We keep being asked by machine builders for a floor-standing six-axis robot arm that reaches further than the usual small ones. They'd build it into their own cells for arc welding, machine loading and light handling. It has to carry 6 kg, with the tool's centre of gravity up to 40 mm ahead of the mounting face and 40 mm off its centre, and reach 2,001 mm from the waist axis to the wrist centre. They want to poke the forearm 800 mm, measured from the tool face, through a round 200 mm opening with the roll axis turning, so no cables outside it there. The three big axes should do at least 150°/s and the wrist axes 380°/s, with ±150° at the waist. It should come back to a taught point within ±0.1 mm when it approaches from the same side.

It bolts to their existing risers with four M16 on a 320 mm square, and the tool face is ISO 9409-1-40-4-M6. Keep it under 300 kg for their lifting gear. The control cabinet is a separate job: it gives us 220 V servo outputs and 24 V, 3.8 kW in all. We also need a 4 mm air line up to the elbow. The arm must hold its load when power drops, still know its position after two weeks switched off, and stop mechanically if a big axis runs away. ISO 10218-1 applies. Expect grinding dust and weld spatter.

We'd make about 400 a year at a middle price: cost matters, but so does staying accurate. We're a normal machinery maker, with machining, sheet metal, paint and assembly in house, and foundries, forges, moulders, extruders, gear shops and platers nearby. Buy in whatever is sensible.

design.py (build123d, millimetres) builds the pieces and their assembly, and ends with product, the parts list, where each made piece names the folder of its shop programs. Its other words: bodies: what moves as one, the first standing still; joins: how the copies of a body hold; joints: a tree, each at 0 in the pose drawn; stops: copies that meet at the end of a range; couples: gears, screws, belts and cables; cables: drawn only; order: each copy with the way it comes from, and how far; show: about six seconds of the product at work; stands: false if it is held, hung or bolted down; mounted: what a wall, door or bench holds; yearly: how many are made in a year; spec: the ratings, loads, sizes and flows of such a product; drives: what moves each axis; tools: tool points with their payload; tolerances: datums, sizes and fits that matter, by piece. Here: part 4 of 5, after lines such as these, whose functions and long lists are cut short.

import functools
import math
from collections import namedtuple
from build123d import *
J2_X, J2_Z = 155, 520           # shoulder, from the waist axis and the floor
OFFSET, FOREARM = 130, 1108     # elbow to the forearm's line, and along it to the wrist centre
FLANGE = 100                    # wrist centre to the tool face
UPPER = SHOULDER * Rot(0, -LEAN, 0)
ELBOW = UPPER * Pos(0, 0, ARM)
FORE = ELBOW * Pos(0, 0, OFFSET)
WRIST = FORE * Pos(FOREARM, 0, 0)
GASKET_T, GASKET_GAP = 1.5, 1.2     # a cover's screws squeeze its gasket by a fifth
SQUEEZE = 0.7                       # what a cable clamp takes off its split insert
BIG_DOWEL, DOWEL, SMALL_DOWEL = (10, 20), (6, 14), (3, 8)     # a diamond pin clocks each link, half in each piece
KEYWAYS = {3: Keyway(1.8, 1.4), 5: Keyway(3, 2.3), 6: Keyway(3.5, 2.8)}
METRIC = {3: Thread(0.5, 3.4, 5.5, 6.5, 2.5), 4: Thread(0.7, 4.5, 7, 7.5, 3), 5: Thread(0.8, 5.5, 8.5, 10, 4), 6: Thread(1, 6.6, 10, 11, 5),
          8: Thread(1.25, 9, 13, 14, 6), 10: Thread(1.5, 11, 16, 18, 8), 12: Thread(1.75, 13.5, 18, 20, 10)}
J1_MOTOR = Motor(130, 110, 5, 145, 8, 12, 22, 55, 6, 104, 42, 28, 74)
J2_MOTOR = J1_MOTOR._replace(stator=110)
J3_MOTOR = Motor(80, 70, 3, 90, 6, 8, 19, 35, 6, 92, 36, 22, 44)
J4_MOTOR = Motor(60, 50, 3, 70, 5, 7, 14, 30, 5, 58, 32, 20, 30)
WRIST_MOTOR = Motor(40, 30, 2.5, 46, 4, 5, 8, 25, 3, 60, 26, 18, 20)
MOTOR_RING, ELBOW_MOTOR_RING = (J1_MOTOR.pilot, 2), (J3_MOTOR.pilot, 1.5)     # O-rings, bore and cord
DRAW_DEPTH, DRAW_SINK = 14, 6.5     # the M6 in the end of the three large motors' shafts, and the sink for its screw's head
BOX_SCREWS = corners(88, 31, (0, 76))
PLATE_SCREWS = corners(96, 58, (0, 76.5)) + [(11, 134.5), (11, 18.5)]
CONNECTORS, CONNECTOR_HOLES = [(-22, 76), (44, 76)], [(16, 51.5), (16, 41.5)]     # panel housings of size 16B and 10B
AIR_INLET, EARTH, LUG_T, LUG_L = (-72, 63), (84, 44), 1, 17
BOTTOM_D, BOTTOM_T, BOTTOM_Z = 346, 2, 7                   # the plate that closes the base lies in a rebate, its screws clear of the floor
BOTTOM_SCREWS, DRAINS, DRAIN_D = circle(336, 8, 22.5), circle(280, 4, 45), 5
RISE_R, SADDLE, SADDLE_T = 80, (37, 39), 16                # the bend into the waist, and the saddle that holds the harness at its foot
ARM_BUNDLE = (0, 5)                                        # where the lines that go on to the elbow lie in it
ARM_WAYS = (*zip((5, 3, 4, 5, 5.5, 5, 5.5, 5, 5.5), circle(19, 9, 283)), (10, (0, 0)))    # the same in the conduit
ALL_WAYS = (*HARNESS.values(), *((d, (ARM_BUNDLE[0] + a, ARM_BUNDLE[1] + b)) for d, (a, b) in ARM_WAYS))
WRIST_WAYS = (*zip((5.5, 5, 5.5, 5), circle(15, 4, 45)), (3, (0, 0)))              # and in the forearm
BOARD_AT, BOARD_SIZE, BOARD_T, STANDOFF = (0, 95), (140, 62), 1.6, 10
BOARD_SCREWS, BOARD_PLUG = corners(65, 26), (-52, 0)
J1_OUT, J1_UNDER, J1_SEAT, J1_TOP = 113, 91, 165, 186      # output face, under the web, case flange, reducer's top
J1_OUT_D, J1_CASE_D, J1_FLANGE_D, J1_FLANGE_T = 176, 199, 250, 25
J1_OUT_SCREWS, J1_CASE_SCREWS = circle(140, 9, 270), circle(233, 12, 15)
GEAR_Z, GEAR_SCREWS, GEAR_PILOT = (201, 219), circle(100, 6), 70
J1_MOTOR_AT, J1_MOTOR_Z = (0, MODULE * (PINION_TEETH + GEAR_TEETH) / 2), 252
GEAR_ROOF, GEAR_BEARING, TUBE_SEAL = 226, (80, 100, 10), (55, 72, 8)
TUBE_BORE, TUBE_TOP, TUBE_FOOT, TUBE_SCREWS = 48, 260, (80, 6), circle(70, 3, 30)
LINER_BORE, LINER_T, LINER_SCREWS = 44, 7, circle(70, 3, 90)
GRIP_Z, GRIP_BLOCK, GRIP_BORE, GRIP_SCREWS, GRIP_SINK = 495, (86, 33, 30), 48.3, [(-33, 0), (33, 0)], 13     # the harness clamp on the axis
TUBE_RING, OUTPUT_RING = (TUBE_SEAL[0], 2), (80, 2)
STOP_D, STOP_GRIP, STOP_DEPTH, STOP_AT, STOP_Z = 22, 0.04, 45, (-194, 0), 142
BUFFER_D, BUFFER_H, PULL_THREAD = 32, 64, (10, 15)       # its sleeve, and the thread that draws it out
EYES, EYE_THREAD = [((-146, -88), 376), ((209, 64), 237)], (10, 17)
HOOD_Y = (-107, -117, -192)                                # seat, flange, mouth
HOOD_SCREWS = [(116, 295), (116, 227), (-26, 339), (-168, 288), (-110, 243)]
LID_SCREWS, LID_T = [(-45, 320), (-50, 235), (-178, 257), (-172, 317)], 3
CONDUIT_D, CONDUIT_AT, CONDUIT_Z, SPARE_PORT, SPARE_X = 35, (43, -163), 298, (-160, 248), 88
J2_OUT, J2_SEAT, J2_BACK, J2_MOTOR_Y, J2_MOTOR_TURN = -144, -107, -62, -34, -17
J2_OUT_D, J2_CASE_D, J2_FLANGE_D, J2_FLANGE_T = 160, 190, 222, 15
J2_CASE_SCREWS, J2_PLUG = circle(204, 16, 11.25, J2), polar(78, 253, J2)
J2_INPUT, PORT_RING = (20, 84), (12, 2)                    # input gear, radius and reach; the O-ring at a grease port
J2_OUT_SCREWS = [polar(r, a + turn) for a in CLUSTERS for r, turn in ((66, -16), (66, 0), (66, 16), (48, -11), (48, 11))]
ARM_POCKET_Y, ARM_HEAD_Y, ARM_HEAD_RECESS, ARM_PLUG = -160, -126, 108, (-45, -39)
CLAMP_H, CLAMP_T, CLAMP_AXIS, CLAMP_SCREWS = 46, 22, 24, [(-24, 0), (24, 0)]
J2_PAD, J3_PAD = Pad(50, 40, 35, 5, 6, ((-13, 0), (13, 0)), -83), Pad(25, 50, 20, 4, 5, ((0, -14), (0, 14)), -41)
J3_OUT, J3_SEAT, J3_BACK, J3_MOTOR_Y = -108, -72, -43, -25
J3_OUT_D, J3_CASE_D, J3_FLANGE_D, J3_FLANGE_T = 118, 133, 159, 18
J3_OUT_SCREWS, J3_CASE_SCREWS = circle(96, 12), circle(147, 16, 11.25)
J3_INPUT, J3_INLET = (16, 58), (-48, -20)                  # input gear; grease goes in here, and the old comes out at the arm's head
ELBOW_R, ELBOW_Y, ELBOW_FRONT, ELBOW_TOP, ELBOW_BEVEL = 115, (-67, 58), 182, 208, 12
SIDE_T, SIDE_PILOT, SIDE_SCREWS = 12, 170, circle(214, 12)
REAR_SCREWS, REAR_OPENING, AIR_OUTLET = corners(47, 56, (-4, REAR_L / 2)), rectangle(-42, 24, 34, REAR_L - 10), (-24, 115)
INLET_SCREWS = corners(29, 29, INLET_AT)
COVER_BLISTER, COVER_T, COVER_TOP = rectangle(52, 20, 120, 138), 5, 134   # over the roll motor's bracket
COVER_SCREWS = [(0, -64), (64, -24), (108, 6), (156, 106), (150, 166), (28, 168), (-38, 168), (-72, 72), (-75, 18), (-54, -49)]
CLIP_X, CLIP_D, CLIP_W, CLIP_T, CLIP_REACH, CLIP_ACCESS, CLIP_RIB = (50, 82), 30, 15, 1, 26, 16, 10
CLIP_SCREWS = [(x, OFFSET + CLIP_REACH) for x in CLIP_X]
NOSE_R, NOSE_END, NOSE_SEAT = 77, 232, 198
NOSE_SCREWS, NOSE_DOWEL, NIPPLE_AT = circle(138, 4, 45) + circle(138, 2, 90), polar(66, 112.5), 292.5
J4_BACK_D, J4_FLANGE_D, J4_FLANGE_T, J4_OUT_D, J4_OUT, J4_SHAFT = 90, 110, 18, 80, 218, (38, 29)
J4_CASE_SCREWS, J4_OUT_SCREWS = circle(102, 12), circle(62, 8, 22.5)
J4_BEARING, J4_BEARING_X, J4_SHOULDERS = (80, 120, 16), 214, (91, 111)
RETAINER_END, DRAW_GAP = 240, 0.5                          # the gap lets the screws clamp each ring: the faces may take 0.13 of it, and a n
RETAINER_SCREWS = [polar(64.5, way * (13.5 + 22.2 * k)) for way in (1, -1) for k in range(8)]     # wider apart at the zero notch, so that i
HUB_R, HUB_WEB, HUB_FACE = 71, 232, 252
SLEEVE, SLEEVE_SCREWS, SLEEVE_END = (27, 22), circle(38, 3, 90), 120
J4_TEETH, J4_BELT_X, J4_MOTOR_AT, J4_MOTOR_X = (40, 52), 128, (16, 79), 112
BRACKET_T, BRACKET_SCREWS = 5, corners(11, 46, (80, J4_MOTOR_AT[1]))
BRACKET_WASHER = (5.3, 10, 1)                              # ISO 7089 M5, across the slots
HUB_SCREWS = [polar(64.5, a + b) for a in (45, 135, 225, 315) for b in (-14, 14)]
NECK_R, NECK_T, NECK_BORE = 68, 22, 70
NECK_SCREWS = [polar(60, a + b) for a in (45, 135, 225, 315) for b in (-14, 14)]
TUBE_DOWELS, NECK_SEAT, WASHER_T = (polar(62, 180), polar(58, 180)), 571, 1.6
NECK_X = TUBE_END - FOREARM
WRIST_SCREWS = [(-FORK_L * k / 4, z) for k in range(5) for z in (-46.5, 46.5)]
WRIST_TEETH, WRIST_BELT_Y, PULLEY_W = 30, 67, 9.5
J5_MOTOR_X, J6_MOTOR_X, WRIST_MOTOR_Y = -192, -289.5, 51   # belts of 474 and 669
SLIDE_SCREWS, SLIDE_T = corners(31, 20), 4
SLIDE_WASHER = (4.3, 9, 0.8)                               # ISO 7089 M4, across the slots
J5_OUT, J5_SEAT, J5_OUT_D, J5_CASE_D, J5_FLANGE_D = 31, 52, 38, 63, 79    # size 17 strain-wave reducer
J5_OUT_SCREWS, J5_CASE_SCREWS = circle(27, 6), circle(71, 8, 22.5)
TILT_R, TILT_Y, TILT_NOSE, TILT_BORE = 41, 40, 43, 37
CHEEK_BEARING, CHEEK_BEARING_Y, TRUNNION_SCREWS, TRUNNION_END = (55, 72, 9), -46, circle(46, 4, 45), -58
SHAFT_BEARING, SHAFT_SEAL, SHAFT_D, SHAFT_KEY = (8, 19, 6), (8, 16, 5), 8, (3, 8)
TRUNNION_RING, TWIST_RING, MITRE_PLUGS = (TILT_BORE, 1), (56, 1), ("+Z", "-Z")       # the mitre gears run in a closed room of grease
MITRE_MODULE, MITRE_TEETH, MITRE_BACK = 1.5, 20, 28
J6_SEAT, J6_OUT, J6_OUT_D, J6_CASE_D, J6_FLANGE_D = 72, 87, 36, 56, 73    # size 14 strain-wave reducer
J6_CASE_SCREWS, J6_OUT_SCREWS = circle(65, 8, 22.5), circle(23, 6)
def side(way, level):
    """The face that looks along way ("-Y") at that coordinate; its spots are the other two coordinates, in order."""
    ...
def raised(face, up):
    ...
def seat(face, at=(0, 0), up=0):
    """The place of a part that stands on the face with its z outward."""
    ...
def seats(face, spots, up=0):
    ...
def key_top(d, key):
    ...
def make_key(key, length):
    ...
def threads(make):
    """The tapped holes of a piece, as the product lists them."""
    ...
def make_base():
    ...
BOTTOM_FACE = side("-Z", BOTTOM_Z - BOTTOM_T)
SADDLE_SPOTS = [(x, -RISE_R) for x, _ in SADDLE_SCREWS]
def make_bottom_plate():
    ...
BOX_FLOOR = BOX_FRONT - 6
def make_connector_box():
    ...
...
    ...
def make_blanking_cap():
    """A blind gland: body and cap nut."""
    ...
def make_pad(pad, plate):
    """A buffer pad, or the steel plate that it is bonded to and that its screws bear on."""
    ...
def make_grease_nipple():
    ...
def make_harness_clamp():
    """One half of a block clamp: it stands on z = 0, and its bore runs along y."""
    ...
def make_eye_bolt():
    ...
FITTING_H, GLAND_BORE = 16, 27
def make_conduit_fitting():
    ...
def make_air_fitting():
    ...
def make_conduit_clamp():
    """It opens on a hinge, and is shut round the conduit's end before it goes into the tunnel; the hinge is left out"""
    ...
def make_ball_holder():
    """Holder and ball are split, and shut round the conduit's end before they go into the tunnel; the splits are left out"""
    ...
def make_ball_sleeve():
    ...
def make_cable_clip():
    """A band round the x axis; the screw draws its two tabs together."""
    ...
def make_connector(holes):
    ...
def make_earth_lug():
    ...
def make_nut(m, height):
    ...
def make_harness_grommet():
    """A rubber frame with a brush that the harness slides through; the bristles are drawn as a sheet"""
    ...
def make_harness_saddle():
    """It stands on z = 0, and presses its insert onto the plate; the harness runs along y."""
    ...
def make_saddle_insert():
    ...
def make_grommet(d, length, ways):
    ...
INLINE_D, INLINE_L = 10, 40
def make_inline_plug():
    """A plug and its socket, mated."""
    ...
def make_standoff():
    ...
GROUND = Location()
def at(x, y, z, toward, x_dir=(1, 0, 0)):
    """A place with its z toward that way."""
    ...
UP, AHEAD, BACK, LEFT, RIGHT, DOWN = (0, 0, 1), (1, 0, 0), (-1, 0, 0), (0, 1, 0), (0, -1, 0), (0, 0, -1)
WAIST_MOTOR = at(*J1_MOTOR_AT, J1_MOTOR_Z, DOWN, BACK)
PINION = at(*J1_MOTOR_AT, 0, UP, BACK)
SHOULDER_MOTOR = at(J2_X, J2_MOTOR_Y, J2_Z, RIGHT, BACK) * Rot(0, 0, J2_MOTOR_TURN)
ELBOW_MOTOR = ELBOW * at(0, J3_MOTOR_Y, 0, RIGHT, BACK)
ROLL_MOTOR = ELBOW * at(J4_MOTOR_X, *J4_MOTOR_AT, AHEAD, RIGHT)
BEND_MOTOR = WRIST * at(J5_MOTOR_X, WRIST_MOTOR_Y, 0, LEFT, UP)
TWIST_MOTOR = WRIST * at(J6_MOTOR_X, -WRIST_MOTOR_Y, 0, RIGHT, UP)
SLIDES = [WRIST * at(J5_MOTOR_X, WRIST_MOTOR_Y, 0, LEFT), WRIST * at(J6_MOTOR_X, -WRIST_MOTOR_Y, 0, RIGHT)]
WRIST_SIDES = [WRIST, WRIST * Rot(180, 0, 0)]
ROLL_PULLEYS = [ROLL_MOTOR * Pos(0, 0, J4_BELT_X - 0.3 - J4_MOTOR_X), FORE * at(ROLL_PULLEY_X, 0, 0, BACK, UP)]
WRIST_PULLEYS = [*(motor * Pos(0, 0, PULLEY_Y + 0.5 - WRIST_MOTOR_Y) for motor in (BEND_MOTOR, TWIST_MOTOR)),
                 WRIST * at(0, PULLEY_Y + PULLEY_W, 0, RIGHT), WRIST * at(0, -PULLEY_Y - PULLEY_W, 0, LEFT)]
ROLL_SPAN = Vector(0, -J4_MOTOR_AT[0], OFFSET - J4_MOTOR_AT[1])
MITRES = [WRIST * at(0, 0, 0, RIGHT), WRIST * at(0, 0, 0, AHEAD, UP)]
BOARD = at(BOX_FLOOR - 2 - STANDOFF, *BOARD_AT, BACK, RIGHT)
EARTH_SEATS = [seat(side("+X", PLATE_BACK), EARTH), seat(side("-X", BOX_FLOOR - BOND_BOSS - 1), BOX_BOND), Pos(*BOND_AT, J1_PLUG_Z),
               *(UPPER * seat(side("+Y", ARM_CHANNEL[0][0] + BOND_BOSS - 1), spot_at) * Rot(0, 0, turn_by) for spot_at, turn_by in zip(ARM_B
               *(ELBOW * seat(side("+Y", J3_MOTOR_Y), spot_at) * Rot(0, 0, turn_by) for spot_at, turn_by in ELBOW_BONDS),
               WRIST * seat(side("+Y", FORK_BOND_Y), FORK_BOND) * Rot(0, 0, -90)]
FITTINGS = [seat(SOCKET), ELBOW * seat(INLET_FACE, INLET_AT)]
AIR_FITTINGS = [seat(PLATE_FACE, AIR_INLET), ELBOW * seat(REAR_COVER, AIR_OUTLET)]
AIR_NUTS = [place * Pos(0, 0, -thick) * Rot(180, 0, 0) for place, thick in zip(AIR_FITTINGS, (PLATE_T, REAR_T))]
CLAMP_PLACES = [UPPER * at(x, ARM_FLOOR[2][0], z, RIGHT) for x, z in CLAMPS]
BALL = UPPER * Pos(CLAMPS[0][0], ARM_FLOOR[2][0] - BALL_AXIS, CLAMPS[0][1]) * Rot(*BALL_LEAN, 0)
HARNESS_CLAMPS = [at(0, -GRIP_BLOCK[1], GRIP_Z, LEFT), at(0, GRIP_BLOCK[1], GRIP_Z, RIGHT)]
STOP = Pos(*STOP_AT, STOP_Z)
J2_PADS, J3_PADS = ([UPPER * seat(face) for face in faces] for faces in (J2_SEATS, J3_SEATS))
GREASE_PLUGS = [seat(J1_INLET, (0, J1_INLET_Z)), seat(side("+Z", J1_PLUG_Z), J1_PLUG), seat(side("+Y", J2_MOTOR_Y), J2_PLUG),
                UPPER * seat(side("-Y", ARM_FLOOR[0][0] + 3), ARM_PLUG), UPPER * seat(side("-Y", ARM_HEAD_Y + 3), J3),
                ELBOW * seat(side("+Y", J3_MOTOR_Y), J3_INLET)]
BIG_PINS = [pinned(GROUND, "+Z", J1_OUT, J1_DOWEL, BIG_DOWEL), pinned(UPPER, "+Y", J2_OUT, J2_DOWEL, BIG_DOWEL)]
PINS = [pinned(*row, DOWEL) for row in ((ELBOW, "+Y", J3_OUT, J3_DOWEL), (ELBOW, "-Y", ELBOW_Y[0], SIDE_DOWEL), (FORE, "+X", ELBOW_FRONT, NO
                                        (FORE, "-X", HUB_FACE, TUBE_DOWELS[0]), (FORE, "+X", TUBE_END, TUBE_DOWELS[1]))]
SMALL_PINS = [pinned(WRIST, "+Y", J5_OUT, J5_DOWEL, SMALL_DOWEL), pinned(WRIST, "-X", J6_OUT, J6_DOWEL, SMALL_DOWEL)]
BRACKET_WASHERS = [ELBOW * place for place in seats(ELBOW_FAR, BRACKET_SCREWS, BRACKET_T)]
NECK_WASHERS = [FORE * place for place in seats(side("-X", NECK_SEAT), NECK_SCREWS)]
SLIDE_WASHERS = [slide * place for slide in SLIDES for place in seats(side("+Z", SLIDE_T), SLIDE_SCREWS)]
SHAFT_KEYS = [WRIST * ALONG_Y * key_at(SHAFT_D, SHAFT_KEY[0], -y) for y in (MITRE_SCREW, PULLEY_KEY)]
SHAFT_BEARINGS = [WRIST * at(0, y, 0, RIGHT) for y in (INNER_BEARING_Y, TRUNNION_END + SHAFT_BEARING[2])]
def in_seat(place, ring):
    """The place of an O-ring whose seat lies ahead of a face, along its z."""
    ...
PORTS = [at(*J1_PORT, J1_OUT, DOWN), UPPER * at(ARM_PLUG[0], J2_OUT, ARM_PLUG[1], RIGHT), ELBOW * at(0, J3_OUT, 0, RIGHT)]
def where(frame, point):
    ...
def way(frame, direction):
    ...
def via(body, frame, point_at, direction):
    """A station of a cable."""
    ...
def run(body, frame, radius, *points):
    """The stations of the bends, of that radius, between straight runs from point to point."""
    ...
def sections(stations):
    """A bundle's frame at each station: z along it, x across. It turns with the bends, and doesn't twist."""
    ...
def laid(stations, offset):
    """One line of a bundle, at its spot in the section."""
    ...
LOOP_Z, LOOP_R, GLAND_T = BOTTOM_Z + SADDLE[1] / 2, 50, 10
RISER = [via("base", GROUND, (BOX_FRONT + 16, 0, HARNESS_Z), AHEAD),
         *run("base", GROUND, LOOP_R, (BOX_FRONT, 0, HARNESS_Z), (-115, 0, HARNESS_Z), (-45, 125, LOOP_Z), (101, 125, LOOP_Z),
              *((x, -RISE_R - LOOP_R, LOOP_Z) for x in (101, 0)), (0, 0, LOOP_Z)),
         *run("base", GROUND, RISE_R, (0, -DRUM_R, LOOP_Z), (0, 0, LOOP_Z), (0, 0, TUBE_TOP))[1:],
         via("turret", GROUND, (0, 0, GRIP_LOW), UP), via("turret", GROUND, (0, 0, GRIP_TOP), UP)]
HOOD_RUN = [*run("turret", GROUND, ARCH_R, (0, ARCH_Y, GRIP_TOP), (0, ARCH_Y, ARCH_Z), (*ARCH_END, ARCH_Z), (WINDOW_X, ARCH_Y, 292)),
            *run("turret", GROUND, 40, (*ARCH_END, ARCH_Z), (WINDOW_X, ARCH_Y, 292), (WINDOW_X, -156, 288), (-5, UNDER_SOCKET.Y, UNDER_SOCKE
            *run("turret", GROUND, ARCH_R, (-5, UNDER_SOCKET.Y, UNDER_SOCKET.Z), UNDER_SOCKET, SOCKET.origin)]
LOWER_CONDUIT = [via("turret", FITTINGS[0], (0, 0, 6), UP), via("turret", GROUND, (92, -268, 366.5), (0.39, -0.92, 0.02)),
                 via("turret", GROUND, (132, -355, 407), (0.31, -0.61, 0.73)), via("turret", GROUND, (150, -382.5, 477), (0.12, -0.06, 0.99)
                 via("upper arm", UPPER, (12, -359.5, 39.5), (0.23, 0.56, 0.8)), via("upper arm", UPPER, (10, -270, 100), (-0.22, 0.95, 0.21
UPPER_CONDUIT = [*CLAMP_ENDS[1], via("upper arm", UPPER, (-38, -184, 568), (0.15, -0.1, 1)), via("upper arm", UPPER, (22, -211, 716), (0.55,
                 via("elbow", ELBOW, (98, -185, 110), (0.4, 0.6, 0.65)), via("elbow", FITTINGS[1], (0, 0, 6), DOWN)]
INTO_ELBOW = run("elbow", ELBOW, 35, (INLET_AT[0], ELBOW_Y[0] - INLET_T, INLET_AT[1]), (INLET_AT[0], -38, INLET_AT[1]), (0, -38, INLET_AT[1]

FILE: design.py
ARM_RUN = laid(RISER, ARM_BUNDLE) + HOOD_RUN + LOWER_CONDUIT + [via("upper arm", UPPER, (-21, -166, 224), (-0.1, 0, 1))] + UPPER_CONDUIT + INTO_ELBOW
IN_TUNNEL = ARM_RUN.index(UPPER_CONDUIT[0])
INLINE_X = CLIP_X[0] - INLINE_L / 2     # the wrist's cables unplug here, to free the roll belt or the forearm
ELBOW_TURN = [*run("elbow", ELBOW, 28, (100, -38, 164), (-10, -38, 179), (-10, 0, OFFSET), (INLINE_X, 0, OFFSET)), via("elbow", FORE, (INLINE_X, 0, 0), AHEAD)]
# The roll twists the 491 between the front clip and the neck's grommet: 346 degrees a metre.
FOREARM_RUN = [via("elbow", FORE, (INLINE_X + INLINE_L, 0, 0), AHEAD), via("elbow", FORE, (SLEEVE_END - 5, 0, 0), AHEAD),
               via("forearm", WRIST, (NECK_X - 4, 0, 0), AHEAD), via("forearm", WRIST, (NECK_X + 60, 0, 0), AHEAD)]
SADDLE_INSERT, *_, CLAMP_INSERT, _ = sections(RISER)[-5:]
GLANDS = [sections(ARM_RUN)[ARM_RUN.index(station)] * Pos(0, 0, ahead) for station, ahead in ((LOWER_CONDUIT[0], -GLAND_T - 2), (UPPER_CONDUIT[-1], 2))]
INLINE, *_, NECK_GROMMET, _ = sections(ELBOW_TURN + FOREARM_RUN)[len(ELBOW_TURN) - 1:]
PLUG_HOLDER, CLIP_INSERT = (INLINE * Pos(0, 0, x - CLIP_W / 2 - INLINE_X) for x in CLIP_X)
PLUG_WAYS = (*((INLINE_D, spot_at) for _, spot_at in WRIST_WAYS[:4]), WRIST_WAYS[4])

# ---------------------------------------------------------------- screws: class 12.9, set with thread lock where the name says so
Screws = namedtuple("Screws", "body m length places")


def screws_on(body, m, length, frames, face, spots):
    frames = frames if isinstance(frames, list) else [frames]
    return Screws(body, m, length, [frame * place for frame in frames for place in seats(face, spots)])


def motor_screws(body, length, frames, m):
    return screws_on(body, m.screw, length, frames, side("-Z", -m.flange), motor_spots(m))


ON_LUG = side("+Z", 2 * LUG_T)
SCREWS = {
    "Box screw": screws_on("base", 6, 16, GROUND, side("-X", BOX_FLOOR), BOX_SCREWS),
    "Board screw": screws_on("base", 3, 6, BOARD, side("+Z", BOARD_T), BOARD_SCREWS),
    "Plate screw": screws_on("base", 5, 16, GROUND, PLATE_FACE, PLATE_SCREWS),
    "Connector screw": screws_on("base", 4, 8, GROUND, raised(PLATE_FACE, 4), CONNECTOR_SCREWS),
    "Earth stud": screws_on("base", 6, 12, GROUND, PLATE_FACE, [EARTH]),
    "Cable tube screw": screws_on("base", 4, 12, GROUND, side("-Z", J1_UNDER - TUBE_FOOT[1]), TUBE_SCREWS),
    "Bottom screw": screws_on("base", 4, 10, GROUND, BOTTOM_FACE, BOTTOM_SCREWS),
    "Saddle screw": screws_on("base", 4, 10, GROUND, BOTTOM_FACE, SADDLE_SPOTS),
    "Liner screw": screws_on("base", 4, 12, GROUND, LINER_FACE, LINER_SCREWS),
    "Base earth screw": screws_on("base", 6, 25, EARTH_SEATS[1], ON_LUG, [(0, 0)]),
    "Turret earth screw": screws_on("turret", 6, 8, EARTH_SEATS[2], ON_LUG, [(0, 0)]),
    "Arm earth screw": screws_on("upper arm", 6, 8, EARTH_SEATS[3:5], ON_LUG, [(0, 0)]),
    "Elbow earth screw": screws_on("elbow", 6, 8, EARTH_SEATS[5:7], ON_LUG, [(0, 0)]),
    "Fork earth screw": screws_on("forearm", 6, 8, EARTH_SEATS[7], ON_LUG, [(0, 0)]),
    "Harness clamp screw": screws_on("turret", 6, 90, HARNESS_CLAMPS[1], side("-Z", GRIP_SINK), GRIP_SCREWS),
    "Shoulder pad screw": screws_on("upper arm", J2_PAD.screw, 16, J2_PADS, side("+Z", J2_PAD.plate), J2_PAD.holes),
    "Elbow pad screw": screws_on("upper arm", J3_PAD.screw, 12, J3_PADS, side("+Z", J3_PAD.plate), J3_PAD.holes),
    "Waist draw screw": screws_on("waist rotor", 6, 16, PINION, side("-Z", PINION_Z[0] - END_WASHER[1]), [(0, 0)]),
    "Shoulder draw screw": screws_on("shoulder rotor", 6, 30, SHOULDER_MOTOR, side("+Z", J2_INPUT[1] - DRAW_SINK), [(0, 0)]),
    "Elbow draw screw": screws_on("elbow rotor", 6, 25, ELBOW_MOTOR, side("+Z", J3_INPUT[1] - DRAW_SINK), [(0, 0)]),
    "Waist output screw": screws_on("base", 12, 40, GROUND, side("-Z", J1_UNDER), J1_OUT_SCREWS),
    "Centre gear screw": screws_on("centre gear", 5, 30, GROUND, side("+Z", GEAR_Z[1]), GEAR_SCREWS),
    "Waist case screw": screws_on("turret", 10, 40, GROUND, side("-Z", J1_SEAT - J1_FLANGE_T), J1_CASE_SCREWS),
    "Waist motor screw": motor_screws("turret", 25, WAIST_MOTOR, J1_MOTOR),
    "Shoulder case screw": screws_on("turret", 8, 30, GROUND, side("-Y", J2_SEAT - J2_FLANGE_T), J2_CASE_SCREWS),
    "Shoulder motor screw": motor_screws("turret", 25, SHOULDER_MOTOR, J2_MOTOR),
    "Hood screw": screws_on("turret", 5, 12, GROUND, side("-Y", HOOD_Y[0] - 5), HOOD_SCREWS),
    "Lid screw": screws_on("turret", 4, 10, GROUND, raised(HOOD_MOUTH, LID_T), LID_SCREWS),
    "Shoulder output screw": screws_on("upper arm", 10, 35, UPPER, side("-Y", ARM_POCKET_Y), J2_OUT_SCREWS),
    "Elbow output screw": screws_on("upper arm", 8, 25, ELBOW, side("-Y", ARM_HEAD_Y + 8), J3_OUT_SCREWS),
    "Clamp screw": screws_on("upper arm", 6, 20, CLAMP_PLACES, side("-Z", -9), CLAMP_SCREWS),
    "Elbow case screw": screws_on("elbow", 6, 30, ELBOW, side("-Y", J3_SEAT - J3_FLANGE_T), J3_CASE_SCREWS),
    "Elbow flange screw": screws_on("elbow", 6, 16, ELBOW, raised(ELBOW_NEAR, SIDE_T - 6.5), SIDE_SCREWS),
    "Elbow motor screw": motor_screws("elbow", 16, ELBOW_MOTOR, J3_MOTOR),
    "Conduit plate screw": screws_on("elbow", 4, 10, ELBOW, raised(INLET_FACE, -4), INLET_SCREWS),
    "Rear cover screw": screws_on("elbow", 5, 16, ELBOW, REAR_COVER, REAR_SCREWS),
    "Motor cover screw": screws_on("elbow", 5, 16, ELBOW, raised(ELBOW_FAR, GASKET_GAP + COVER_T), COVER_SCREWS),
    "Clip screw": screws_on("elbow", 6, 12, ELBOW, raised(CLIP_SEAT, 2 * CLIP_T), CLIP_SCREWS),
    "Bracket screw": screws_on("elbow", 5, 16, ELBOW, raised(ELBOW_FAR, BRACKET_T + BRACKET_WASHER[2]), BRACKET_SCREWS),
    "Roll motor screw": motor_screws("elbow", 12, ROLL_MOTOR, J4_MOTOR),
    "Roll case screw": screws_on("elbow", 4, 30, FORE, side("+X", ELBOW_FRONT + J4_FLANGE_T), J4_CASE_SCREWS),
    "Nose screw": screws_on("elbow", 6, 30, FORE, side("+X", NOSE_SEAT), NOSE_SCREWS),
    "Retainer screw": screws_on("elbow", 4, 12, FORE, side("+X", RETAINER_END - 4), RETAINER_SCREWS),
    "Roll output screw": screws_on("forearm", 5, 25, FORE, side("+X", HUB_WEB), J4_OUT_SCREWS),
    "Sleeve screw": screws_on("forearm", 3, 10, FORE, side("+X", HUB_WEB + 4), SLEEVE_SCREWS),
    "Tube screw": screws_on("forearm", 5, 16, FORE, HUB_SEAT, HUB_SCREWS),
    "Neck screw": screws_on("forearm", 6, 30, FORE, side("-X", NECK_SEAT - WASHER_T), NECK_SCREWS),
    "Wrist cover screw": screws_on("forearm", 4, 12, WRIST_SIDES, side("+Y", CAP_Y + 4), WRIST_SCREWS),
    "Motor plate screw, thread lock": screws_on("forearm", 4, 12, SLIDES, side("+Z", SLIDE_T + SLIDE_WASHER[2]), SLIDE_SCREWS),
    "Wrist motor screw": motor_screws("forearm", 10, [BEND_MOTOR, TWIST_MOTOR], WRIST_MOTOR),
    "Bend case screw": screws_on("forearm", 4, 16, WRIST, side("+Y", J5_FRONT), J5_CASE_SCREWS),
    "Bend output screw": screws_on("tilt", 5, 16, WRIST, side("-Y", J5_OUT - 8), J5_OUT_SCREWS),
    "Trunnion screw": screws_on("tilt", 4, 25, WRIST, side("-Y", TRUNNION_END), TRUNNION_SCREWS),
    "Twist case screw": screws_on("tilt", 4, 20, WRIST, side("+X", J6_FRONT), J6_CASE_SCREWS),
    "Tool flange screw, thread lock": screws_on("flange", 4, 10, WRIST, side("+X", FLANGE - 10), J6_OUT_SCREWS),
}


def on_key(place, d, key, z, length):
    """A set screw along the place's x, its tip on the shaft's key."""
    return place * at(key_top(d, key) + length, 0, z, AHEAD, UP)


SET_SCREWS = {
    "Roll set screw": Screws(None, 4, 4, [on_key(p, d, J4_MOTOR.key, set_screw_z(hub), 4)
                                          for p, d, hub in zip(ROLL_PULLEYS, (J4_MOTOR.shaft, J4_SHAFT[0]), ROLL_HUBS)]),
    "Pulley set screw": Screws(None, 3, 6, [on_key(p, SHAFT_D, SHAFT_KEY[0], set_screw_z(None), 6) for p in WRIST_PULLEYS]),
    "Mitre set screw": Screws(None, 4, 6, [on_key(p, SHAFT_D, SHAFT_KEY[0], MITRE_SCREW, 6) for p in MITRES]),
}


def screws(name):
    row, make = (SCREWS[name], make_screw) if name in SCREWS else (SET_SCREWS[name], make_set_screw)
    return [place * make(row.m, row.length) for place in row.places]


if __name__ == "__main__":
    assembly = Compound(children=[
        GROUND * make_base(),  # Base-1
        GROUND * make_connector_box(),  # Connector box-1
        GROUND * make_connector_plate(),  # Connector plate-1
        GROUND * make_plate_gasket(),  # Plate gasket-1
        seat(PLATE_FACE, CONNECTORS[0]) * make_connector(CONNECTOR_HOLES[0]),  # Power connector-1
        seat(PLATE_FACE, CONNECTORS[1]) * make_connector(CONNECTOR_HOLES[1]),  # Encoder connector-1
        BOARD * make_battery_board(),  # Battery board-1
        *[BOARD * Pos(x, y, -STANDOFF) * make_standoff() for x, y in BOARD_SCREWS],  # Standoff
        *[place * make_washer(6.4, 11, LUG_T) for place in EARTH_SEATS],  # Earth lock washer
        *[place * Pos(0, 0, LUG_T) * make_earth_lug() for place in EARTH_SEATS],  # Earth lug
        EARTH_SEATS[0] * Pos(0, 0, 2 * LUG_T) * make_nut(6, 5.2),  # Earth nut-1
        GROUND * make_harness_grommet(),  # Harness grommet-1
        GROUND * make_bottom_plate(),  # Bottom plate-1
        Pos(0, -RISE_R, BOTTOM_Z) * make_harness_saddle(),  # Harness saddle-1
        SADDLE_INSERT * make_saddle_insert(),  # Saddle insert-1
        GROUND * make_cable_tube(),  # Cable tube-1
        GROUND * make_tube_liner(),  # Tube liner-1
        seat(GRIP_SEAT, (0, GRIP_Z)) * make_clamp_spacer(),  # Clamp spacer-1
        *[place * make_harness_clamp() for place in HARNESS_CLAMPS],  # Harness clamp
        CLAMP_INSERT * make_grommet(GRIP_BORE + SQUEEZE, GRIP_BLOCK[2], ALL_WAYS),  # Clamp insert-1
        in_seat(Pos(0, 0, J1_UNDER), TUBE_RING) * make_o_ring(*TUBE_RING),  # Tube O-ring-1
        in_seat(at(0, 0, J1_OUT, DOWN), OUTPUT_RING) * make_o_ring(*OUTPUT_RING),  # Waist output O-ring-1
        *[in_seat(place, MOTOR_RING) * make_o_ring(*MOTOR_RING) for place in (WAIST_MOTOR, SHOULDER_MOTOR)],  # Motor O-ring
        in_seat(ELBOW_MOTOR, ELBOW_MOTOR_RING) * make_o_ring(*ELBOW_MOTOR_RING),  # Elbow motor O-ring-1
        *[in_seat(place, PORT_RING) * make_o_ring(*PORT_RING) for place in PORTS],  # Port O-ring
        GROUND * make_waist_reducer_output(),  # Waist reducer output-1
        GROUND * make_waist_reducer_case(),  # Waist reducer case-1
        GROUND * make_waist_reducer_input(),  # Waist reducer input-1
        Pos(0, 0, J1_SEAT + 6.35) * make_o_ring(J1_CASE_D - 3, 2),  # Waist O-ring-1
        GROUND * make_centre_gear(),  # Centre gear-1
        Pos(0, 0, GEAR_ROOF) * make_bearing_ring(GEAR_BEARING, True),  # Gear bearing inner ring-1
        Pos(0, 0, GEAR_ROOF) * make_bearing_ring(GEAR_BEARING, False),  # Gear bearing outer ring-1
        Pos(0, 0, J1_MOTOR_Z - TUBE_SEAL[2]) * make_lip_seal(TUBE_SEAL),  # Lip seal-1
        GROUND * make_turret(),  # Turret-1
        PINION * make_waist_pinion(),  # Waist pinion-1
        PINION * Pos(0, 0, PINION_Z[0] - END_WASHER[1]) * make_washer(METRIC[6].clear, *END_WASHER),  # End washer-1
        WAIST_MOTOR * make_motor_stator(J1_MOTOR),  # Waist motor stator-1
        WAIST_MOTOR * make_motor_rotor(J1_MOTOR),  # Waist motor rotor-1
        WAIST_MOTOR * make_motor_brake(J1_MOTOR),  # Waist motor brake-1
        WAIST_MOTOR * make_motor_encoder(J1_MOTOR),  # Waist motor encoder-1
        *[Pos(*spot_at, level) * Rot(0, 0, 100) * make_eye_bolt() for spot_at, level in EYES],  # Lifting eye
        GROUND * make_cable_hood(),  # Cable hood-1
        GROUND * make_hood_lid(),  # Hood lid-1
        seat(side("+X", SPARE_X), SPARE_PORT) * make_blanking_cap(),  # Spare port plug-1
        GROUND * make_shoulder_reducer_case(),  # Shoulder reducer case-1
        UPPER * make_shoulder_reducer_output(),  # Shoulder reducer output-1
        SHOULDER_MOTOR * make_input_gear(J2_MOTOR, *J2_INPUT),  # Shoulder reducer input-1
        at(J2_X, J2_SEAT + 6.35, J2_Z, LEFT) * make_o_ring(J2_CASE_D - 3, 2),  # Shoulder O-ring-1
        SHOULDER_MOTOR * make_motor_stator(J2_MOTOR),  # Shoulder motor stator-1
        SHOULDER_MOTOR * make_motor_rotor(J2_MOTOR),  # Shoulder motor rotor-1
        SHOULDER_MOTOR * make_motor_brake(J2_MOTOR),  # Shoulder motor brake-1
        SHOULDER_MOTOR * make_motor_encoder(J2_MOTOR),  # Shoulder motor encoder-1
        UPPER * make_upper_arm(),  # Upper arm-1
        CLAMP_PLACES[0] * make_ball_holder(),  # Conduit ball holder-1
        BALL * make_ball_sleeve(),  # Conduit ball sleeve-1
        CLAMP_PLACES[1] * make_conduit_clamp(),  # Conduit clamp-1
        ELBOW * make_elbow_reducer_case(),  # Elbow reducer case-1
        ELBOW * make_elbow_reducer_output(),  # Elbow reducer output-1
        ELBOW_MOTOR * make_input_gear(J3_MOTOR, *J3_INPUT),  # Elbow reducer input-1
        ELBOW * at(0, J3_SEAT + 6.35, 0, LEFT) * make_o_ring(J3_CASE_D - 3, 2),  # Elbow O-ring-1
        ELBOW * make_elbow_flange(),  # Elbow flange-1

        ELBOW_MOTOR * make_motor_stator(J3_MOTOR),  # Elbow motor stator-1
        ELBOW_MOTOR * make_motor_rotor(J3_MOTOR),  # Elbow motor rotor-1
        ELBOW_MOTOR * make_motor_brake(J3_MOTOR),  # Elbow motor brake-1
        ELBOW_MOTOR * make_motor_encoder(J3_MOTOR),  # Elbow motor encoder-1
        ELBOW * make_elbow_housing(),  # Elbow housing-1
        ELBOW * make_rear_gasket(),  # Rear gasket-1
        ELBOW * make_elbow_rear_cover(),  # Elbow rear cover-1
        ELBOW * make_motor_cover_gasket(),  # Motor cover gasket-1
        ELBOW * Pos(0, GASKET_GAP, 0) * make_elbow_motor_cover(),  # Elbow motor cover-1
        ELBOW * make_conduit_plate(),  # Conduit plate-1
        ELBOW * make_roll_motor_bracket(),  # Roll motor bracket-1
        *[place * make_washer(*BRACKET_WASHER) for place in BRACKET_WASHERS],  # Bracket washer
        ROLL_MOTOR * make_motor_stator(J4_MOTOR),  # Roll motor stator-1
        ROLL_MOTOR * make_motor_rotor(J4_MOTOR),  # Roll motor rotor-1
        ROLL_MOTOR * make_motor_brake(J4_MOTOR),  # Roll motor brake-1
        ROLL_MOTOR * make_motor_encoder(J4_MOTOR),  # Roll motor encoder-1
        ROLL_PULLEYS[0] * make_roll_motor_pulley(),  # Roll motor pulley-1
        ROLL_PULLEYS[1] * make_roll_pulley(),  # Roll pulley-1
        ELBOW * at(J4_BELT_X, *J4_MOTOR_AT, AHEAD, ROLL_SPAN) * make_belt(*J4_TEETH, ROLL_SPAN.length, 9),  # Roll belt-1
        FORE * make_roll_reducer_case(),  # Roll reducer case-1
        FORE * make_roll_reducer_output(),  # Roll reducer output-1
        FORE * make_roll_reducer_input(),  # Roll reducer input-1
        FORE * make_nose(),  # Nose-1
        FORE * at(J4_BEARING_X, 0, 0, AHEAD, UP) * make_bearing_ring(J4_BEARING, True),  # Nose bearing inner ring-1
        FORE * at(J4_BEARING_X, 0, 0, AHEAD, UP) * make_bearing_ring(J4_BEARING, False),  # Nose bearing outer ring-1
        FORE * make_bearing_retainer(),  # Bearing retainer-1
        FORE * seat(NIPPLE) * make_grease_nipple(),  # Grease nipple-1
        FORE * make_forearm_hub(),  # Forearm hub-1
        FORE * make_cable_sleeve(),  # Cable sleeve-1
        FORE * make_forearm_tube(),  # Forearm tube-1
        *[place * make_washer(6.4, 12, WASHER_T) for place in NECK_WASHERS],  # Neck washer
        WRIST * make_wrist_fork(),  # Wrist fork-1
        *[place * make_wrist_gasket() for place in WRIST_SIDES],  # Wrist gasket
        *[place * make_wrist_cover() for place in WRIST_SIDES],  # Wrist cover
        *[place * make_wrist_motor_plate() for place in SLIDES],  # Wrist motor plate
        *[place * make_washer(*SLIDE_WASHER) for place in SLIDE_WASHERS],  # Motor plate washer
        *[place * make_motor_stator(WRIST_MOTOR) for place in (BEND_MOTOR, TWIST_MOTOR)],  # Wrist motor stator
        *[place * make_motor_rotor(WRIST_MOTOR) for place in (BEND_MOTOR, TWIST_MOTOR)],  # Wrist motor rotor
        *[place * make_motor_brake(WRIST_MOTOR) for place in (BEND_MOTOR, TWIST_MOTOR)],  # Wrist motor brake
        *[place * make_motor_encoder(WRIST_MOTOR) for place in (BEND_MOTOR, TWIST_MOTOR)],  # Wrist motor encoder
        *[place * make_wrist_pulley() for place in WRIST_PULLEYS],  # Wrist pulley
        WRIST * at(0, WRIST_BELT_Y, 0, LEFT, BACK) * make_belt(WRIST_TEETH, WRIST_TEETH, -J5_MOTOR_X, 6),  # Bend belt-1
        WRIST * at(0, -WRIST_BELT_Y, 0, RIGHT, BACK) * make_belt(WRIST_TEETH, WRIST_TEETH, -J6_MOTOR_X, 6),  # Twist belt-1
        WRIST * make_bend_reducer_case(),  # Bend reducer case-1
        WRIST * make_bend_reducer_output(),  # Bend reducer output-1
        WRIST * make_bend_reducer_input(),  # Bend reducer input-1
        WRIST * make_tilt_housing(),  # Tilt housing-1
        WRIST * make_trunnion(),  # Trunnion-1
        WRIST * at(0, CHEEK_BEARING_Y, 0, RIGHT) * make_bearing_ring(CHEEK_BEARING, True),  # Cheek bearing inner ring-1
        WRIST * at(0, CHEEK_BEARING_Y, 0, RIGHT) * make_bearing_ring(CHEEK_BEARING, False),  # Cheek bearing outer ring-1
        WRIST * make_cross_shaft(),  # Cross shaft-1
        *[place * make_bearing_ring(SHAFT_BEARING, True) for place in SHAFT_BEARINGS],  # Shaft bearing inner ring
        *[place * make_bearing_ring(SHAFT_BEARING, False) for place in SHAFT_BEARINGS],  # Shaft bearing outer ring
        WRIST * at(0, SEAL_Y, 0, RIGHT) * make_lip_seal(SHAFT_SEAL),  # Shaft seal-1
        in_seat(WRIST * at(0, -TILT_Y, 0, LEFT), TRUNNION_RING) * make_o_ring(*TRUNNION_RING),  # Trunnion O-ring-1
        in_seat(WRIST * at(J6_SEAT, 0, 0, BACK, UP), TWIST_RING) * make_o_ring(*TWIST_RING),  # Twist O-ring-1
        *[WRIST * seat(face, up=-0.3) * make_set_screw(8, 8) for face in MITRE_PORTS],  # Mitre plug
        *[place * make_key(*SHAFT_KEY) for place in SHAFT_KEYS],  # Shaft key
        MITRES[0] * Pos(0, 0, MITRE_BACK) * make_washer(8.1, 11, 1),  # Shim-1
        MITRES[0] * make_mitre_gear(0),  # Mitre pinion-1
        MITRES[1] * make_mitre_gear(0.5),  # Mitre wheel-1
        WRIST * make_twist_reducer_case(),  # Twist reducer case-1
        WRIST * make_twist_reducer_output(),  # Twist reducer output-1
        WRIST * make_twist_reducer_input(),  # Twist reducer input-1
        WRIST * make_tool_flange(),  # Tool flange-1
        *[place * make_conduit_fitting() for place in FITTINGS],  # Conduit fitting
        *[place * make_air_fitting() for place in AIR_FITTINGS],  # Air fitting
        *[place * make_nut(10, 5) for place in AIR_NUTS],  # Air fitting nut
        *[place * make_grommet(GLAND_BORE + 1, GLAND_T, ARM_WAYS) for place in GLANDS],  # Gland insert
        *[INLINE * Pos(*spot_at) * make_inline_plug() for _, spot_at in WRIST_WAYS[:4]],  # Inline plug
        PLUG_HOLDER * make_grommet(CLIP_D + SQUEEZE, CLIP_W, PLUG_WAYS),  # Plug holder-1
        CLIP_INSERT * make_grommet(CLIP_D + SQUEEZE, CLIP_W, WRIST_WAYS),  # Clip insert-1
        *[FORE * Pos(x, 0, 0) * make_cable_clip() for x in CLIP_X],  # Cable clip
        NECK_GROMMET * make_grommet(NECK_BORE + 3, GLAND_T, WRIST_WAYS),  # Neck grommet-1
        STOP * make_stop_pin(),  # Stop pin-1
        STOP * make_washer(STOP_D + 0.1, BUFFER_D, BUFFER_H),  # Stop buffer-1
        *[place * make_pad(J2_PAD, True) for place in J2_PADS],  # Shoulder stop plate
        *[place * make_pad(J2_PAD, False) for place in J2_PADS],  # Shoulder stop pad
        *[place * make_pad(J3_PAD, True) for place in J3_PADS],  # Elbow stop plate
        *[place * make_pad(J3_PAD, False) for place in J3_PADS],  # Elbow stop pad
        *[place * make_diamond_pin(*BIG_DOWEL) for place in BIG_PINS],  # Big diamond pin
        *[place * make_diamond_pin(*DOWEL) for place in PINS],  # Diamond pin
        *[place * make_diamond_pin(*SMALL_DOWEL) for place in SMALL_PINS],  # Small diamond pin
        *[place * make_screw_plug(10, 8, 14, 3) for place in GREASE_PLUGS],  # Grease plug
        *screws("Box screw"),  # Box screw
        *screws("Board screw"),  # Board screw
        *screws("Plate screw"),  # Plate screw
        *screws("Connector screw"),  # Connector screw
        *screws("Earth stud"),  # Earth stud
        *screws("Cable tube screw"),  # Cable tube screw
        *screws("Bottom screw"),  # Bottom screw
        *screws("Saddle screw"),  # Saddle screw
        *screws("Liner screw"),  # Liner screw
        *screws("Base earth screw"),  # Base earth screw
        *screws("Turret earth screw"),  # Turret earth screw
        *screws("Arm earth screw"),  # Arm earth screw
        *screws("Elbow earth screw"),  # Elbow earth screw
        *screws("Fork earth screw"),  # Fork earth screw
        *screws("Harness clamp screw"),  # Harness clamp screw
        *screws("Shoulder pad screw"),  # Shoulder pad screw
        *screws("Elbow pad screw"),  # Elbow pad screw
        *screws("Waist draw screw"),  # Waist draw screw
        *screws("Shoulder draw screw"),  # Shoulder draw screw
        *screws("Elbow draw screw"),  # Elbow draw screw
        *screws("Waist output screw"),  # Waist output screw
        *screws("Centre gear screw"),  # Centre gear screw
        *screws("Waist case screw"),  # Waist case screw
        *screws("Waist motor screw"),  # Waist motor screw
        *screws("Shoulder case screw"),  # Shoulder case screw
        *screws("Shoulder motor screw"),  # Shoulder motor screw
        *screws("Hood screw"),  # Hood screw
        *screws("Lid screw"),  # Lid screw
        *screws("Shoulder output screw"),  # Shoulder output screw
        *screws("Elbow output screw"),  # Elbow output screw
        *screws("Clamp screw"),  # Clamp screw
        *screws("Elbow case screw"),  # Elbow case screw
        *screws("Elbow flange screw"),  # Elbow flange screw
        *screws("Elbow motor screw"),  # Elbow motor screw
        *screws("Conduit plate screw"),  # Conduit plate screw
        *screws("Rear cover screw"),  # Rear cover screw
        *screws("Motor cover screw"),  # Motor cover screw
        *screws("Clip screw"),  # Clip screw
        *screws("Bracket screw"),  # Bracket screw
        *screws("Roll motor screw"),  # Roll motor screw
        *screws("Roll case screw"),  # Roll case screw
        *screws("Nose screw"),  # Nose screw
        *screws("Retainer screw"),  # Retainer screw
        *screws("Roll output screw"),  # Roll output screw
        *screws("Sleeve screw"),  # Sleeve screw
        *screws("Tube screw"),  # Tube screw
        *screws("Neck screw"),  # Neck screw
        *screws("Wrist cover screw"),  # Wrist cover screw
        *screws("Motor plate screw, thread lock"),  # Motor plate screw, thread lock
        *screws("Wrist motor screw"),  # Wrist motor screw
        *screws("Bend case screw"),  # Bend case screw
        *screws("Bend output screw"),  # Bend output screw
        *screws("Trunnion screw"),  # Trunnion screw
        *screws("Twist case screw"),  # Twist case screw
        *screws("Tool flange screw, thread lock"),  # Tool flange screw, thread lock
        *screws("Roll set screw"),  # Roll set screw
        *screws("Pulley set screw"),  # Pulley set screw
        *screws("Mitre set screw"),  # Mitre set screw
    ])


# ================================================================ product
def copies(name, *numbers):
    """The names of a piece's copies: those numbered, or all of a set of screws."""
    return [f"{name}-{k}" for k in numbers or range(1, len({**SCREWS, **SET_SCREWS}[name].places) + 1)]


def one(*names):
    return [name + "-1" for name in names]


ORANGE, BUFFER_LOOK = "#ee5b2d paint", "#e8602c plastic"
IRON, ALLOY, STEEL, BAR = "ductile iron", "aluminium A356", "steel C45", "aluminium 6061-T6"
MADE = {
    "Base": (IRON, ORANGE), "Connector box": (ALLOY, ORANGE), "Connector plate": ("mild steel S235", ORANGE), "Battery board": ("FR4", "green plastic"),
    "Cable tube": ("mild steel S235", "blackened steel"), "Centre gear": ("alloy steel 42CrMo4", "steel"), "Waist pinion": ("alloy steel 42CrMo4", "steel"),
    "Turret": (IRON, ORANGE), "Cable hood": (ALLOY, ORANGE), "Hood lid": ("aluminium 5052-H32", ORANGE), "Upper arm": (IRON, ORANGE),
    "Elbow flange": (BAR, ORANGE), "Elbow housing": (ALLOY, ORANGE), "Elbow rear cover": ("aluminium 5052-H32", ORANGE), "Elbow motor cover": (ALLOY, ORANGE),
    "Conduit plate": ("aluminium 5052-H32", ORANGE), "Roll motor bracket": ("mild steel S235", "zinc steel"), "Roll motor pulley": (BAR, "aluminium"),
    "Roll pulley": (BAR, "aluminium"),
    "Nose": (BAR, ORANGE), "Forearm hub": (STEEL, ORANGE), "Cable sleeve": ("acetal (POM)", "white plastic"), "Forearm tube": (ALLOY, ORANGE),
    "Wrist fork": (ALLOY, ORANGE), "Wrist gasket": ("rubber NBR", "black rubber"), "Wrist cover": (ALLOY, ORANGE),
    "Wrist motor plate": ("mild steel S235", "zinc steel"),
    "Wrist pulley": (BAR, "aluminium"), "Tilt housing": (ALLOY, ORANGE), "Trunnion": (STEEL, "blackened steel"), "Cross shaft": (STEEL, "steel"),
    "Tool flange": (STEEL, "blackened steel"), "Stop pin": ("alloy steel 42CrMo4", "blackened steel"),
    "Tube liner": ("acetal (POM)", "white plastic"), "Bearing retainer": (STEEL, ORANGE), "Clamp spacer": (BAR, "aluminium"),
    "Bottom plate": ("mild steel S235", "zinc steel"),
    **{f"{name} gasket": ("rubber NBR", "black rubber") for name in ("Plate", "Rear", "Motor cover")},
}


def bought(name, finish, material, grams, **more):
    return {"bought": name, "finish": finish, "material": material, "grams": grams, **more}


def male(d, pitch, length):
    return [{"male": True, "d": d, "pitch": pitch, "from": (0, 0, 0), "to": (0, 0, -length)}]


def servo(joint, m, name, grams):
    finishes = "black paint", "steel", "black paint", "black plastic"
    parts = {f"{joint} motor {part}": bought(name, look, "steel", g) for part, look, g in zip(("stator", "rotor", "brake", "encoder"), finishes, grams)}
    if m.key == J1_MOTOR.key:
        parts[f"{joint} motor rotor"]["threads"] = [{"male": False, "d": 6, "pitch": 1, "from": (0, 0, m.shaft_l), "to": (0, 0, m.shaft_l - DRAW_DEPTH)}]
    return parts


def reducer(joint, name, finish, grams, **tapped):
    return {f"{joint} reducer {part}": bought(name, look, "steel", g, **({"threads": threads(tapped[part])} if part in tapped else {}))
            for part, look, g in zip(("case", "output", "input"), (finish, "steel", "steel"), grams)}


def bearing(piece_name, name, grams):
    return {f"{piece_name} {ring} ring": bought(name, "steel", "steel", g) for ring, g in zip(("inner", "outer"), grams)}


def buffer(joint, pad, grams):
    name = f"buffer pad {pad.length} x {pad.width} x {pad.thick}, polyurethane 95 Shore A, bonded to a steel plate"
    return {f"{joint} stop pad": bought(name, BUFFER_LOOK, "polyurethane", grams[0]), f"{joint} stop plate": bought(name, "zinc steel", "steel", grams[1])}


def motor_parts(joint, k=1):
    return [f"{joint} motor {part}-{k}" for part in ("stator", "brake", "encoder", "rotor")]


def reducer_parts(joint, count=3):
    return one(*(f"{joint} reducer {part}" for part in ("case", "output", "input")[:count]))


def earth_parts(*numbers):
    return copies("Earth lock washer", *numbers) + copies("Earth lug", *numbers)


def pad_parts(joint, *numbers):
    return copies(f"{joint} stop plate", *numbers) + copies(f"{joint} stop pad", *numbers)


def rings(name, k=1):
    return [f"{name} {ring} ring-{k}" for ring in ("inner", "outer")]


FEEDBACK = "and 17-bit multi-turn absolute encoder, with key and shaft seal"
MITRE_THREAD = [{"male": False, "d": 4, "pitch": 0.7, "from": (12.5, 0, MITRE_SCREW), "to": (SHAFT_D / 2 + KEYWAYS[SHAFT_KEY[0]].hub, 0, MITRE_SCREW)}]
BALL_CLAMP = "split ball-joint clamp for 35 mm conduit, 25 degrees each way, with two M6 inserts"
PAINTED = ("Shoulder output screw", "Shoulder case screw", "Elbow output screw", "Elbow case screw", "Nose screw", "Tube screw", "Neck screw")
BOUGHT = {
    **servo("Waist", J1_MOTOR, f"AC servo motor 130 mm 1.5 kW 5.7 N m 2500 rpm (3500 max) 220 V with 24 V brake 12 N m {FEEDBACK}", (5200, 1900, 1500, 300)),
    **servo("Shoulder", J2_MOTOR, f"AC servo motor 130 mm 2 kW 7.7 N m 2500 rpm (3500 max) 220 V with 24 V brake 12 N m {FEEDBACK}", (5800, 2200, 1500, 300)),
    **servo("Elbow", J3_MOTOR, f"AC servo motor 80 mm 1 kW 3.2 N m 3000 rpm (5000 max) 220 V with 24 V brake 4 N m {FEEDBACK}", (2200, 800, 650, 150)),
    **servo("Roll", J4_MOTOR, f"AC servo motor 60 mm 200 W 0.64 N m 3000 rpm (6000 max) 220 V with 24 V brake 1.3 N m {FEEDBACK}", (650, 250, 330, 70)),
    **servo("Wrist", WRIST_MOTOR, f"AC servo motor 40 mm 100 W 0.32 N m 3000 rpm (6000 max) 220 V with 24 V brake 0.32 N m {FEEDBACK}", (330, 110, 170, 40)),
    # The reducers bring their own output seals. Their sizes are near the catalogues', unchecked against a maker's drawing; each screw circle is drawn
    # in one screw size, and the wrist's two units with an input shaft
    **reducer("Waist", "hollow cycloidal reducer RV-100C, 36.75:1, 980 N m, with angular-contact main bearings", "steel", (7500, 10300, 1700),
              output=make_waist_reducer_output, input=make_waist_reducer_input),
    **reducer("Shoulder", "cycloidal reducer RV-80E, 121:1, 784 N m, with angular-contact main bearings", ORANGE, (4700, 7900, 500),
              output=make_shoulder_reducer_output),
    **reducer("Elbow", "cycloidal reducer RV-42N, 126:1, 412 N m, with angular-contact main bearings", ORANGE, (2200, 3850, 250),
              output=make_elbow_reducer_output),
    **reducer("Roll", "hollow strain wave reducer size 25, 50:1, with keyed input shaft, without output bearing", "steel", (750, 430, 260),
              output=make_roll_reducer_output),
    **reducer("Bend", "strain wave reducer CSG-17, 50:1, with keyed input shaft and crossed-roller bearing", "steel", (480, 120, 80),
              output=make_bend_reducer_output),
    **reducer("Twist", "strain wave reducer CSG-14, 50:1, with keyed input shaft and crossed-roller bearing", "blackened steel", (380, 90, 50),
              output=make_twist_reducer_output),
    **bearing("Gear bearing", "deep groove ball bearing 6816, 80 x 100 x 10", (60, 90)),
    **bearing("Nose bearing", "sealed crossed roller bearing RB8016 UU CC0 P5, preloaded, 80 x 120 x 16", (280, 420)),
    **bearing("Cheek bearing", "sealed deep groove ball bearing 6811 2RS, 55 x 72 x 9", (33, 50)),
    **bearing("Shaft bearing", "sealed deep groove ball bearing 698 2RS, 8 x 19 x 6", (2.5, 4.7)),
    # one catalogue gear; it has two names because its set screw is drawn on a gap and on a tooth
    "Mitre pinion": bought("hardened mitre gear, module 1.5, 20 teeth, bore 8 with keyway, tapped on a gap", "blackened steel", "steel", 55, threads=MITRE_THREAD),
    "Mitre wheel": bought("hardened mitre gear, module 1.5, 20 teeth, bore 8 with keyway, tapped on a tooth", "blackened steel", "steel", 55, threads=MITRE_THREAD),
    "Shim": bought("shim ring 8 x 11 x 1", "steel", "steel", 0.4),
    "Shaft key": bought("parallel key DIN 6885 A 3 x 3 x 8", "steel", "steel", 0.5),
    "End washer": bought("shaft end washer 6.6 x 28 x 3, hardened", "blackened steel", "steel", 14),
    "Neck washer": {"bought": "ISO7089 M6", "finish": ORANGE},
    "Bracket washer": {"bought": "ISO7089 M5"},
    "Motor plate washer": {"bought": "ISO7089 M4"},
    **{name: bought("diamond locating pin {} x {}, hardened and ground, shank p6".format(*size), "steel", "steel", grams)
       for name, size, grams in (("Big diamond pin", BIG_DOWEL, 10), ("Diamond pin", DOWEL, 2.5), ("Small diamond pin", SMALL_DOWEL, 0.4))},
    "Roll belt": bought("toothed belt HTD 246-3M-9, 3 mm pitch", "black rubber", "rubber", 6),
    "Bend belt": bought("toothed belt HTD 474-3M-6, 3 mm pitch", "black rubber", "rubber", 7),
    "Twist belt": bought("toothed belt HTD 669-3M-6, 3 mm pitch", "black rubber", "rubber", 10),
    "Lip seal": bought("rotary shaft lip seal 55 x 72 x 8 NBR", "black rubber", "rubber NBR", 22),
    "Shaft seal": bought("rotary shaft lip seal 8 x 16 x 5 NBR", "black rubber", "rubber NBR", 1.5),
    **{f"{name} O-ring": {"bought": "ORING {}x{}".format(*ring), "material": "rubber NBR"}
       for name, ring in (("Waist", (J1_CASE_D - 3, 2)), ("Shoulder", (J2_CASE_D - 3, 2)), ("Elbow", (J3_CASE_D - 3, 2)), ("Tube", TUBE_RING),
                          ("Waist output", OUTPUT_RING), ("Motor", MOTOR_RING), ("Elbow motor", ELBOW_MOTOR_RING), ("Port", PORT_RING),
                          ("Trunnion", TRUNNION_RING), ("Twist", TWIST_RING))},
    "Power connector": bought("heavy-duty modular panel connector size 16B with latch, keyed, 9 poles 400 V 40 A, 29 poles 250 V 10 A and earth", "grey paint",
                              "aluminium", 310),
    "Encoder connector": bought("heavy-duty panel connector size 10B with latch, keyed, 42 poles 50 V 10 A and shield", "grey paint", "aluminium", 210),
    "Standoff": bought("hexagon standoff M3 x 10, male and female", "brass", "brass", 2, threads=threads(make_standoff) + male(3, 0.5, 6)),
    "Earth lock washer": bought("toothed lock washer DIN 6797 M6", "zinc steel", "steel", 0.4),
    "Earth lug": bought("crimp ring lug M6 for 2.5 mm2", "steel", "copper", 1.5),
    "Earth nut": {"bought": "ISO4032 M6"},
    "Air fitting nut": {"bought": "ISO4035 M10x1"},
    "Harness grommet": bought("split brush grommet 120 x 44", "black rubber", "rubber", 28),
    "Harness saddle": bought("strain relief saddle 37 x 39 with two M4 inserts", "black plastic", "PA6", 30, threads=threads(make_harness_saddle)),
    "Saddle insert": bought("split elastomer insert for a 37 x 39 saddle, fifteen ways", "black rubber", "rubber", 19),
    "Harness clamp": bought("half of a block clamp DIN 3015 group 6, bore 48.3", "black plastic", "PA6", 55),
    "Clamp insert": bought("split elastomer insert for a 48.3 block clamp, fifteen ways", "black rubber", "rubber", 45),
    "Neck grommet": bought("split cable grommet for a 70 bore, five ways", "black rubber", "rubber", 48),
    "Gland insert": bought("split sealing insert for an M32 cable gland, ten ways", "black rubber", "rubber", 5),
    "Inline plug": bought("inline connector pair, 6 poles 250 V 4 A, keyed and locking", "black plastic", "PA6", 8),     # each of the four has its own keying
    "Cable clip": bought("pipe clip DIN 3016 A, 30 x 15, for M6", "zinc steel", "steel", 18),
    "Clip insert": bought("split elastomer insert for a 30 clip, five ways", "black rubber", "rubber", 11),
    "Plug holder": bought("split elastomer insert for a 30 clip, four ways of 10 and one of 3", "black rubber", "rubber", 7),
    "Lifting eye": bought("eye bolt DIN 580 M10", "zinc steel", "steel", 110, threads=male(EYE_THREAD[0], 1.5, EYE_THREAD[1])),
    "Stop buffer": bought("polyurethane buffer sleeve 22 x 32 x 64, 90 Shore A", BUFFER_LOOK, "polyurethane", 32),
    **buffer("Shoulder", J2_PAD, (76, 75)), **buffer("Elbow", J3_PAD, (26, 37)),
    "Grease nipple": bought("grease nipple DIN 71412 A M6", ORANGE, "steel", 3, threads=male(6, 1, 5.5)),
    "Mitre plug": bought("taper screw plug DIN 906 M8 x 1, with sealant", ORANGE, "steel", 2.5, threads=male(8, 1, 8)),
    "Grease plug": bought("screw plug M10 x 1 with captive seal, ISO 9974", ORANGE, "steel", 7, threads=male(10, 1, 8)),
    "Spare port plug": bought("blanking cap M20 x 1.5", ORANGE, "aluminium", 40, threads=male(20, 1.5, 10)),
    "Conduit fitting": bought("conduit fitting and cable gland M32 x 1.5 for 35 mm conduit", ORANGE, "aluminium", 35, threads=male(32, 1.5, 8)),
    "Air fitting": bought("bulkhead hose fitting M10 x 1 for 4 mm tube", ORANGE, "brass", 16, threads=male(10, 1, 12)),
    "Conduit clamp": bought("hinged conduit clamp 35 mm with two M6 inserts", "black plastic", "PA6", 45, threads=threads(make_conduit_clamp)),
    "Conduit ball holder": bought(BALL_CLAMP, BUFFER_LOOK, "PA6", 36, threads=threads(make_ball_holder)),
    "Conduit ball sleeve": bought(BALL_CLAMP, "black plastic", "PA6", 13),
    **{name: {"bought": f"ISO4762 M{s.m}x{s.length}", "finish": ORANGE if name in PAINTED else "blackened steel"} for name, s in SCREWS.items()},
    **{name: {"bought": f"ISO4026 M{s.m}x{s.length}"} for name, s in SET_SCREWS.items()},
}

BODIES = {
    "base": one("Base", "Connector box", "Connector plate", "Power connector", "Encoder connector", "Battery board", "Cable tube", "Waist reducer output")
    + one("Air fitting", "Air fitting nut", "Stop pin", "Stop buffer", "Harness grommet", "Tube liner", "Tube O-ring", "Waist output O-ring", "Earth nut")
    + one("Plate gasket", "Grease plug", "Port O-ring", "Big diamond pin") + copies("Standoff", 1, 2, 3, 4) + earth_parts(1, 2)
    + one("Bottom plate", "Harness saddle", "Saddle insert"),
    "turret": one("Turret", "Waist reducer case", "Waist O-ring", "Gear bearing outer ring", "Lip seal", "Shoulder reducer case", "Shoulder O-ring")
    + one("Cable hood", "Hood lid", "Spare port plug", "Conduit fitting", "Gland insert", "Clamp insert", "Clamp spacer")
    + motor_parts("Waist")[:3] + motor_parts("Shoulder")[:3]
    + copies("Lifting eye", 1, 2) + copies("Grease plug", 2, 3) + copies("Motor O-ring", 1, 2) + copies("Harness clamp", 1, 2) + earth_parts(3),
    "centre gear": one("Centre gear", "Waist reducer input", "Gear bearing inner ring"),
    "waist rotor": one("Waist motor rotor", "Waist pinion", "End washer"),
    "shoulder rotor": one("Shoulder motor rotor", "Shoulder reducer input"),
    "upper arm": one("Upper arm", "Shoulder reducer output", "Elbow reducer output", "Diamond pin") + ["Big diamond pin-2"]
    + one("Conduit ball holder", "Conduit ball sleeve", "Conduit clamp")
    + copies("Grease plug", 4, 5) + copies("Port O-ring", 2, 3) + pad_parts("Shoulder", 1, 2) + pad_parts("Elbow", 1, 2) + earth_parts(4, 5),
    "elbow": one("Elbow housing", "Elbow flange", "Elbow reducer case", "Elbow O-ring", "Elbow motor O-ring", "Elbow rear cover", "Elbow motor cover")
    + one("Conduit plate", "Roll motor bracket", "Roll belt", "Roll reducer case", "Nose", "Nose bearing outer ring", "Bearing retainer", "Grease nipple")
    + one("Rear gasket", "Motor cover gasket") + ["Grease plug-6", "Conduit fitting-2", "Gland insert-2", "Air fitting-2", "Air fitting nut-2"]
    + motor_parts("Elbow")[:3] + motor_parts("Roll")[:3] + copies("Inline plug", 1, 2, 3, 4) + copies("Diamond pin", 2, 3) + earth_parts(6, 7)
    + one("Plug holder", "Clip insert") + copies("Cable clip", 1, 2) + copies("Bracket washer", 1, 2, 3, 4),
    "elbow rotor": one("Elbow motor rotor", "Elbow reducer input"),
    "roll rotor": one("Roll motor rotor", "Roll motor pulley", "Roll set screw"),
    "roll input": one("Roll reducer input", "Roll pulley") + ["Roll set screw-2"],
    "forearm": one("Roll reducer output", "Nose bearing inner ring", "Forearm hub", "Cable sleeve", "Forearm tube", "Wrist fork", "Neck grommet")
    + one("Bend belt", "Twist belt", "Bend reducer case", "Cheek bearing outer ring") + motor_parts("Wrist", 1)[:3] + motor_parts("Wrist", 2)[:3]
    + copies("Wrist gasket", 1, 2) + copies("Wrist cover", 1, 2) + copies("Wrist motor plate", 1, 2) + copies("Diamond pin", 4, 5)
    + copies("Neck washer", *range(1, len(NECK_SCREWS) + 1)) + copies("Motor plate washer", *range(1, len(SLIDE_WASHERS) + 1)) + earth_parts(8),
    "bend rotor": one("Wrist motor rotor", "Wrist pulley", "Pulley set screw"),
    "twist rotor": ["Wrist motor rotor-2", "Wrist pulley-2", "Pulley set screw-2"],
    "bend input": ["Bend reducer input-1", "Wrist pulley-3", "Pulley set screw-3"],
    "tilt": one("Tilt housing", "Bend reducer output", "Trunnion", "Cheek bearing inner ring", "Twist reducer case", "Small diamond pin", "Shaft seal")
    + one("Trunnion O-ring", "Twist O-ring") + copies("Shaft bearing outer ring", 1, 2) + copies("Mitre plug", 1, 2),
    "cross shaft": one("Cross shaft", "Shim", "Mitre pinion", "Mitre set screw") + ["Wrist pulley-4", "Pulley set screw-4"]
    + copies("Shaft bearing inner ring", 1, 2) + copies("Shaft key", 1, 2),
    "twist input": one("Twist reducer input", "Mitre wheel") + ["Mitre set screw-2"],
    "flange": one("Tool flange", "Twist reducer output") + ["Small diamond pin-2"],
}
for name, row in SCREWS.items():
    BODIES[row.body] += copies(name)


def hinge(name, on, moves, frame, axis, span=None):
    return {"name": name, "type": "hinge", "on": on, "moves": moves, "at": where(frame, (0, 0, 0)), "axis": way(frame, axis),
            **({"range": span} if span else {})}
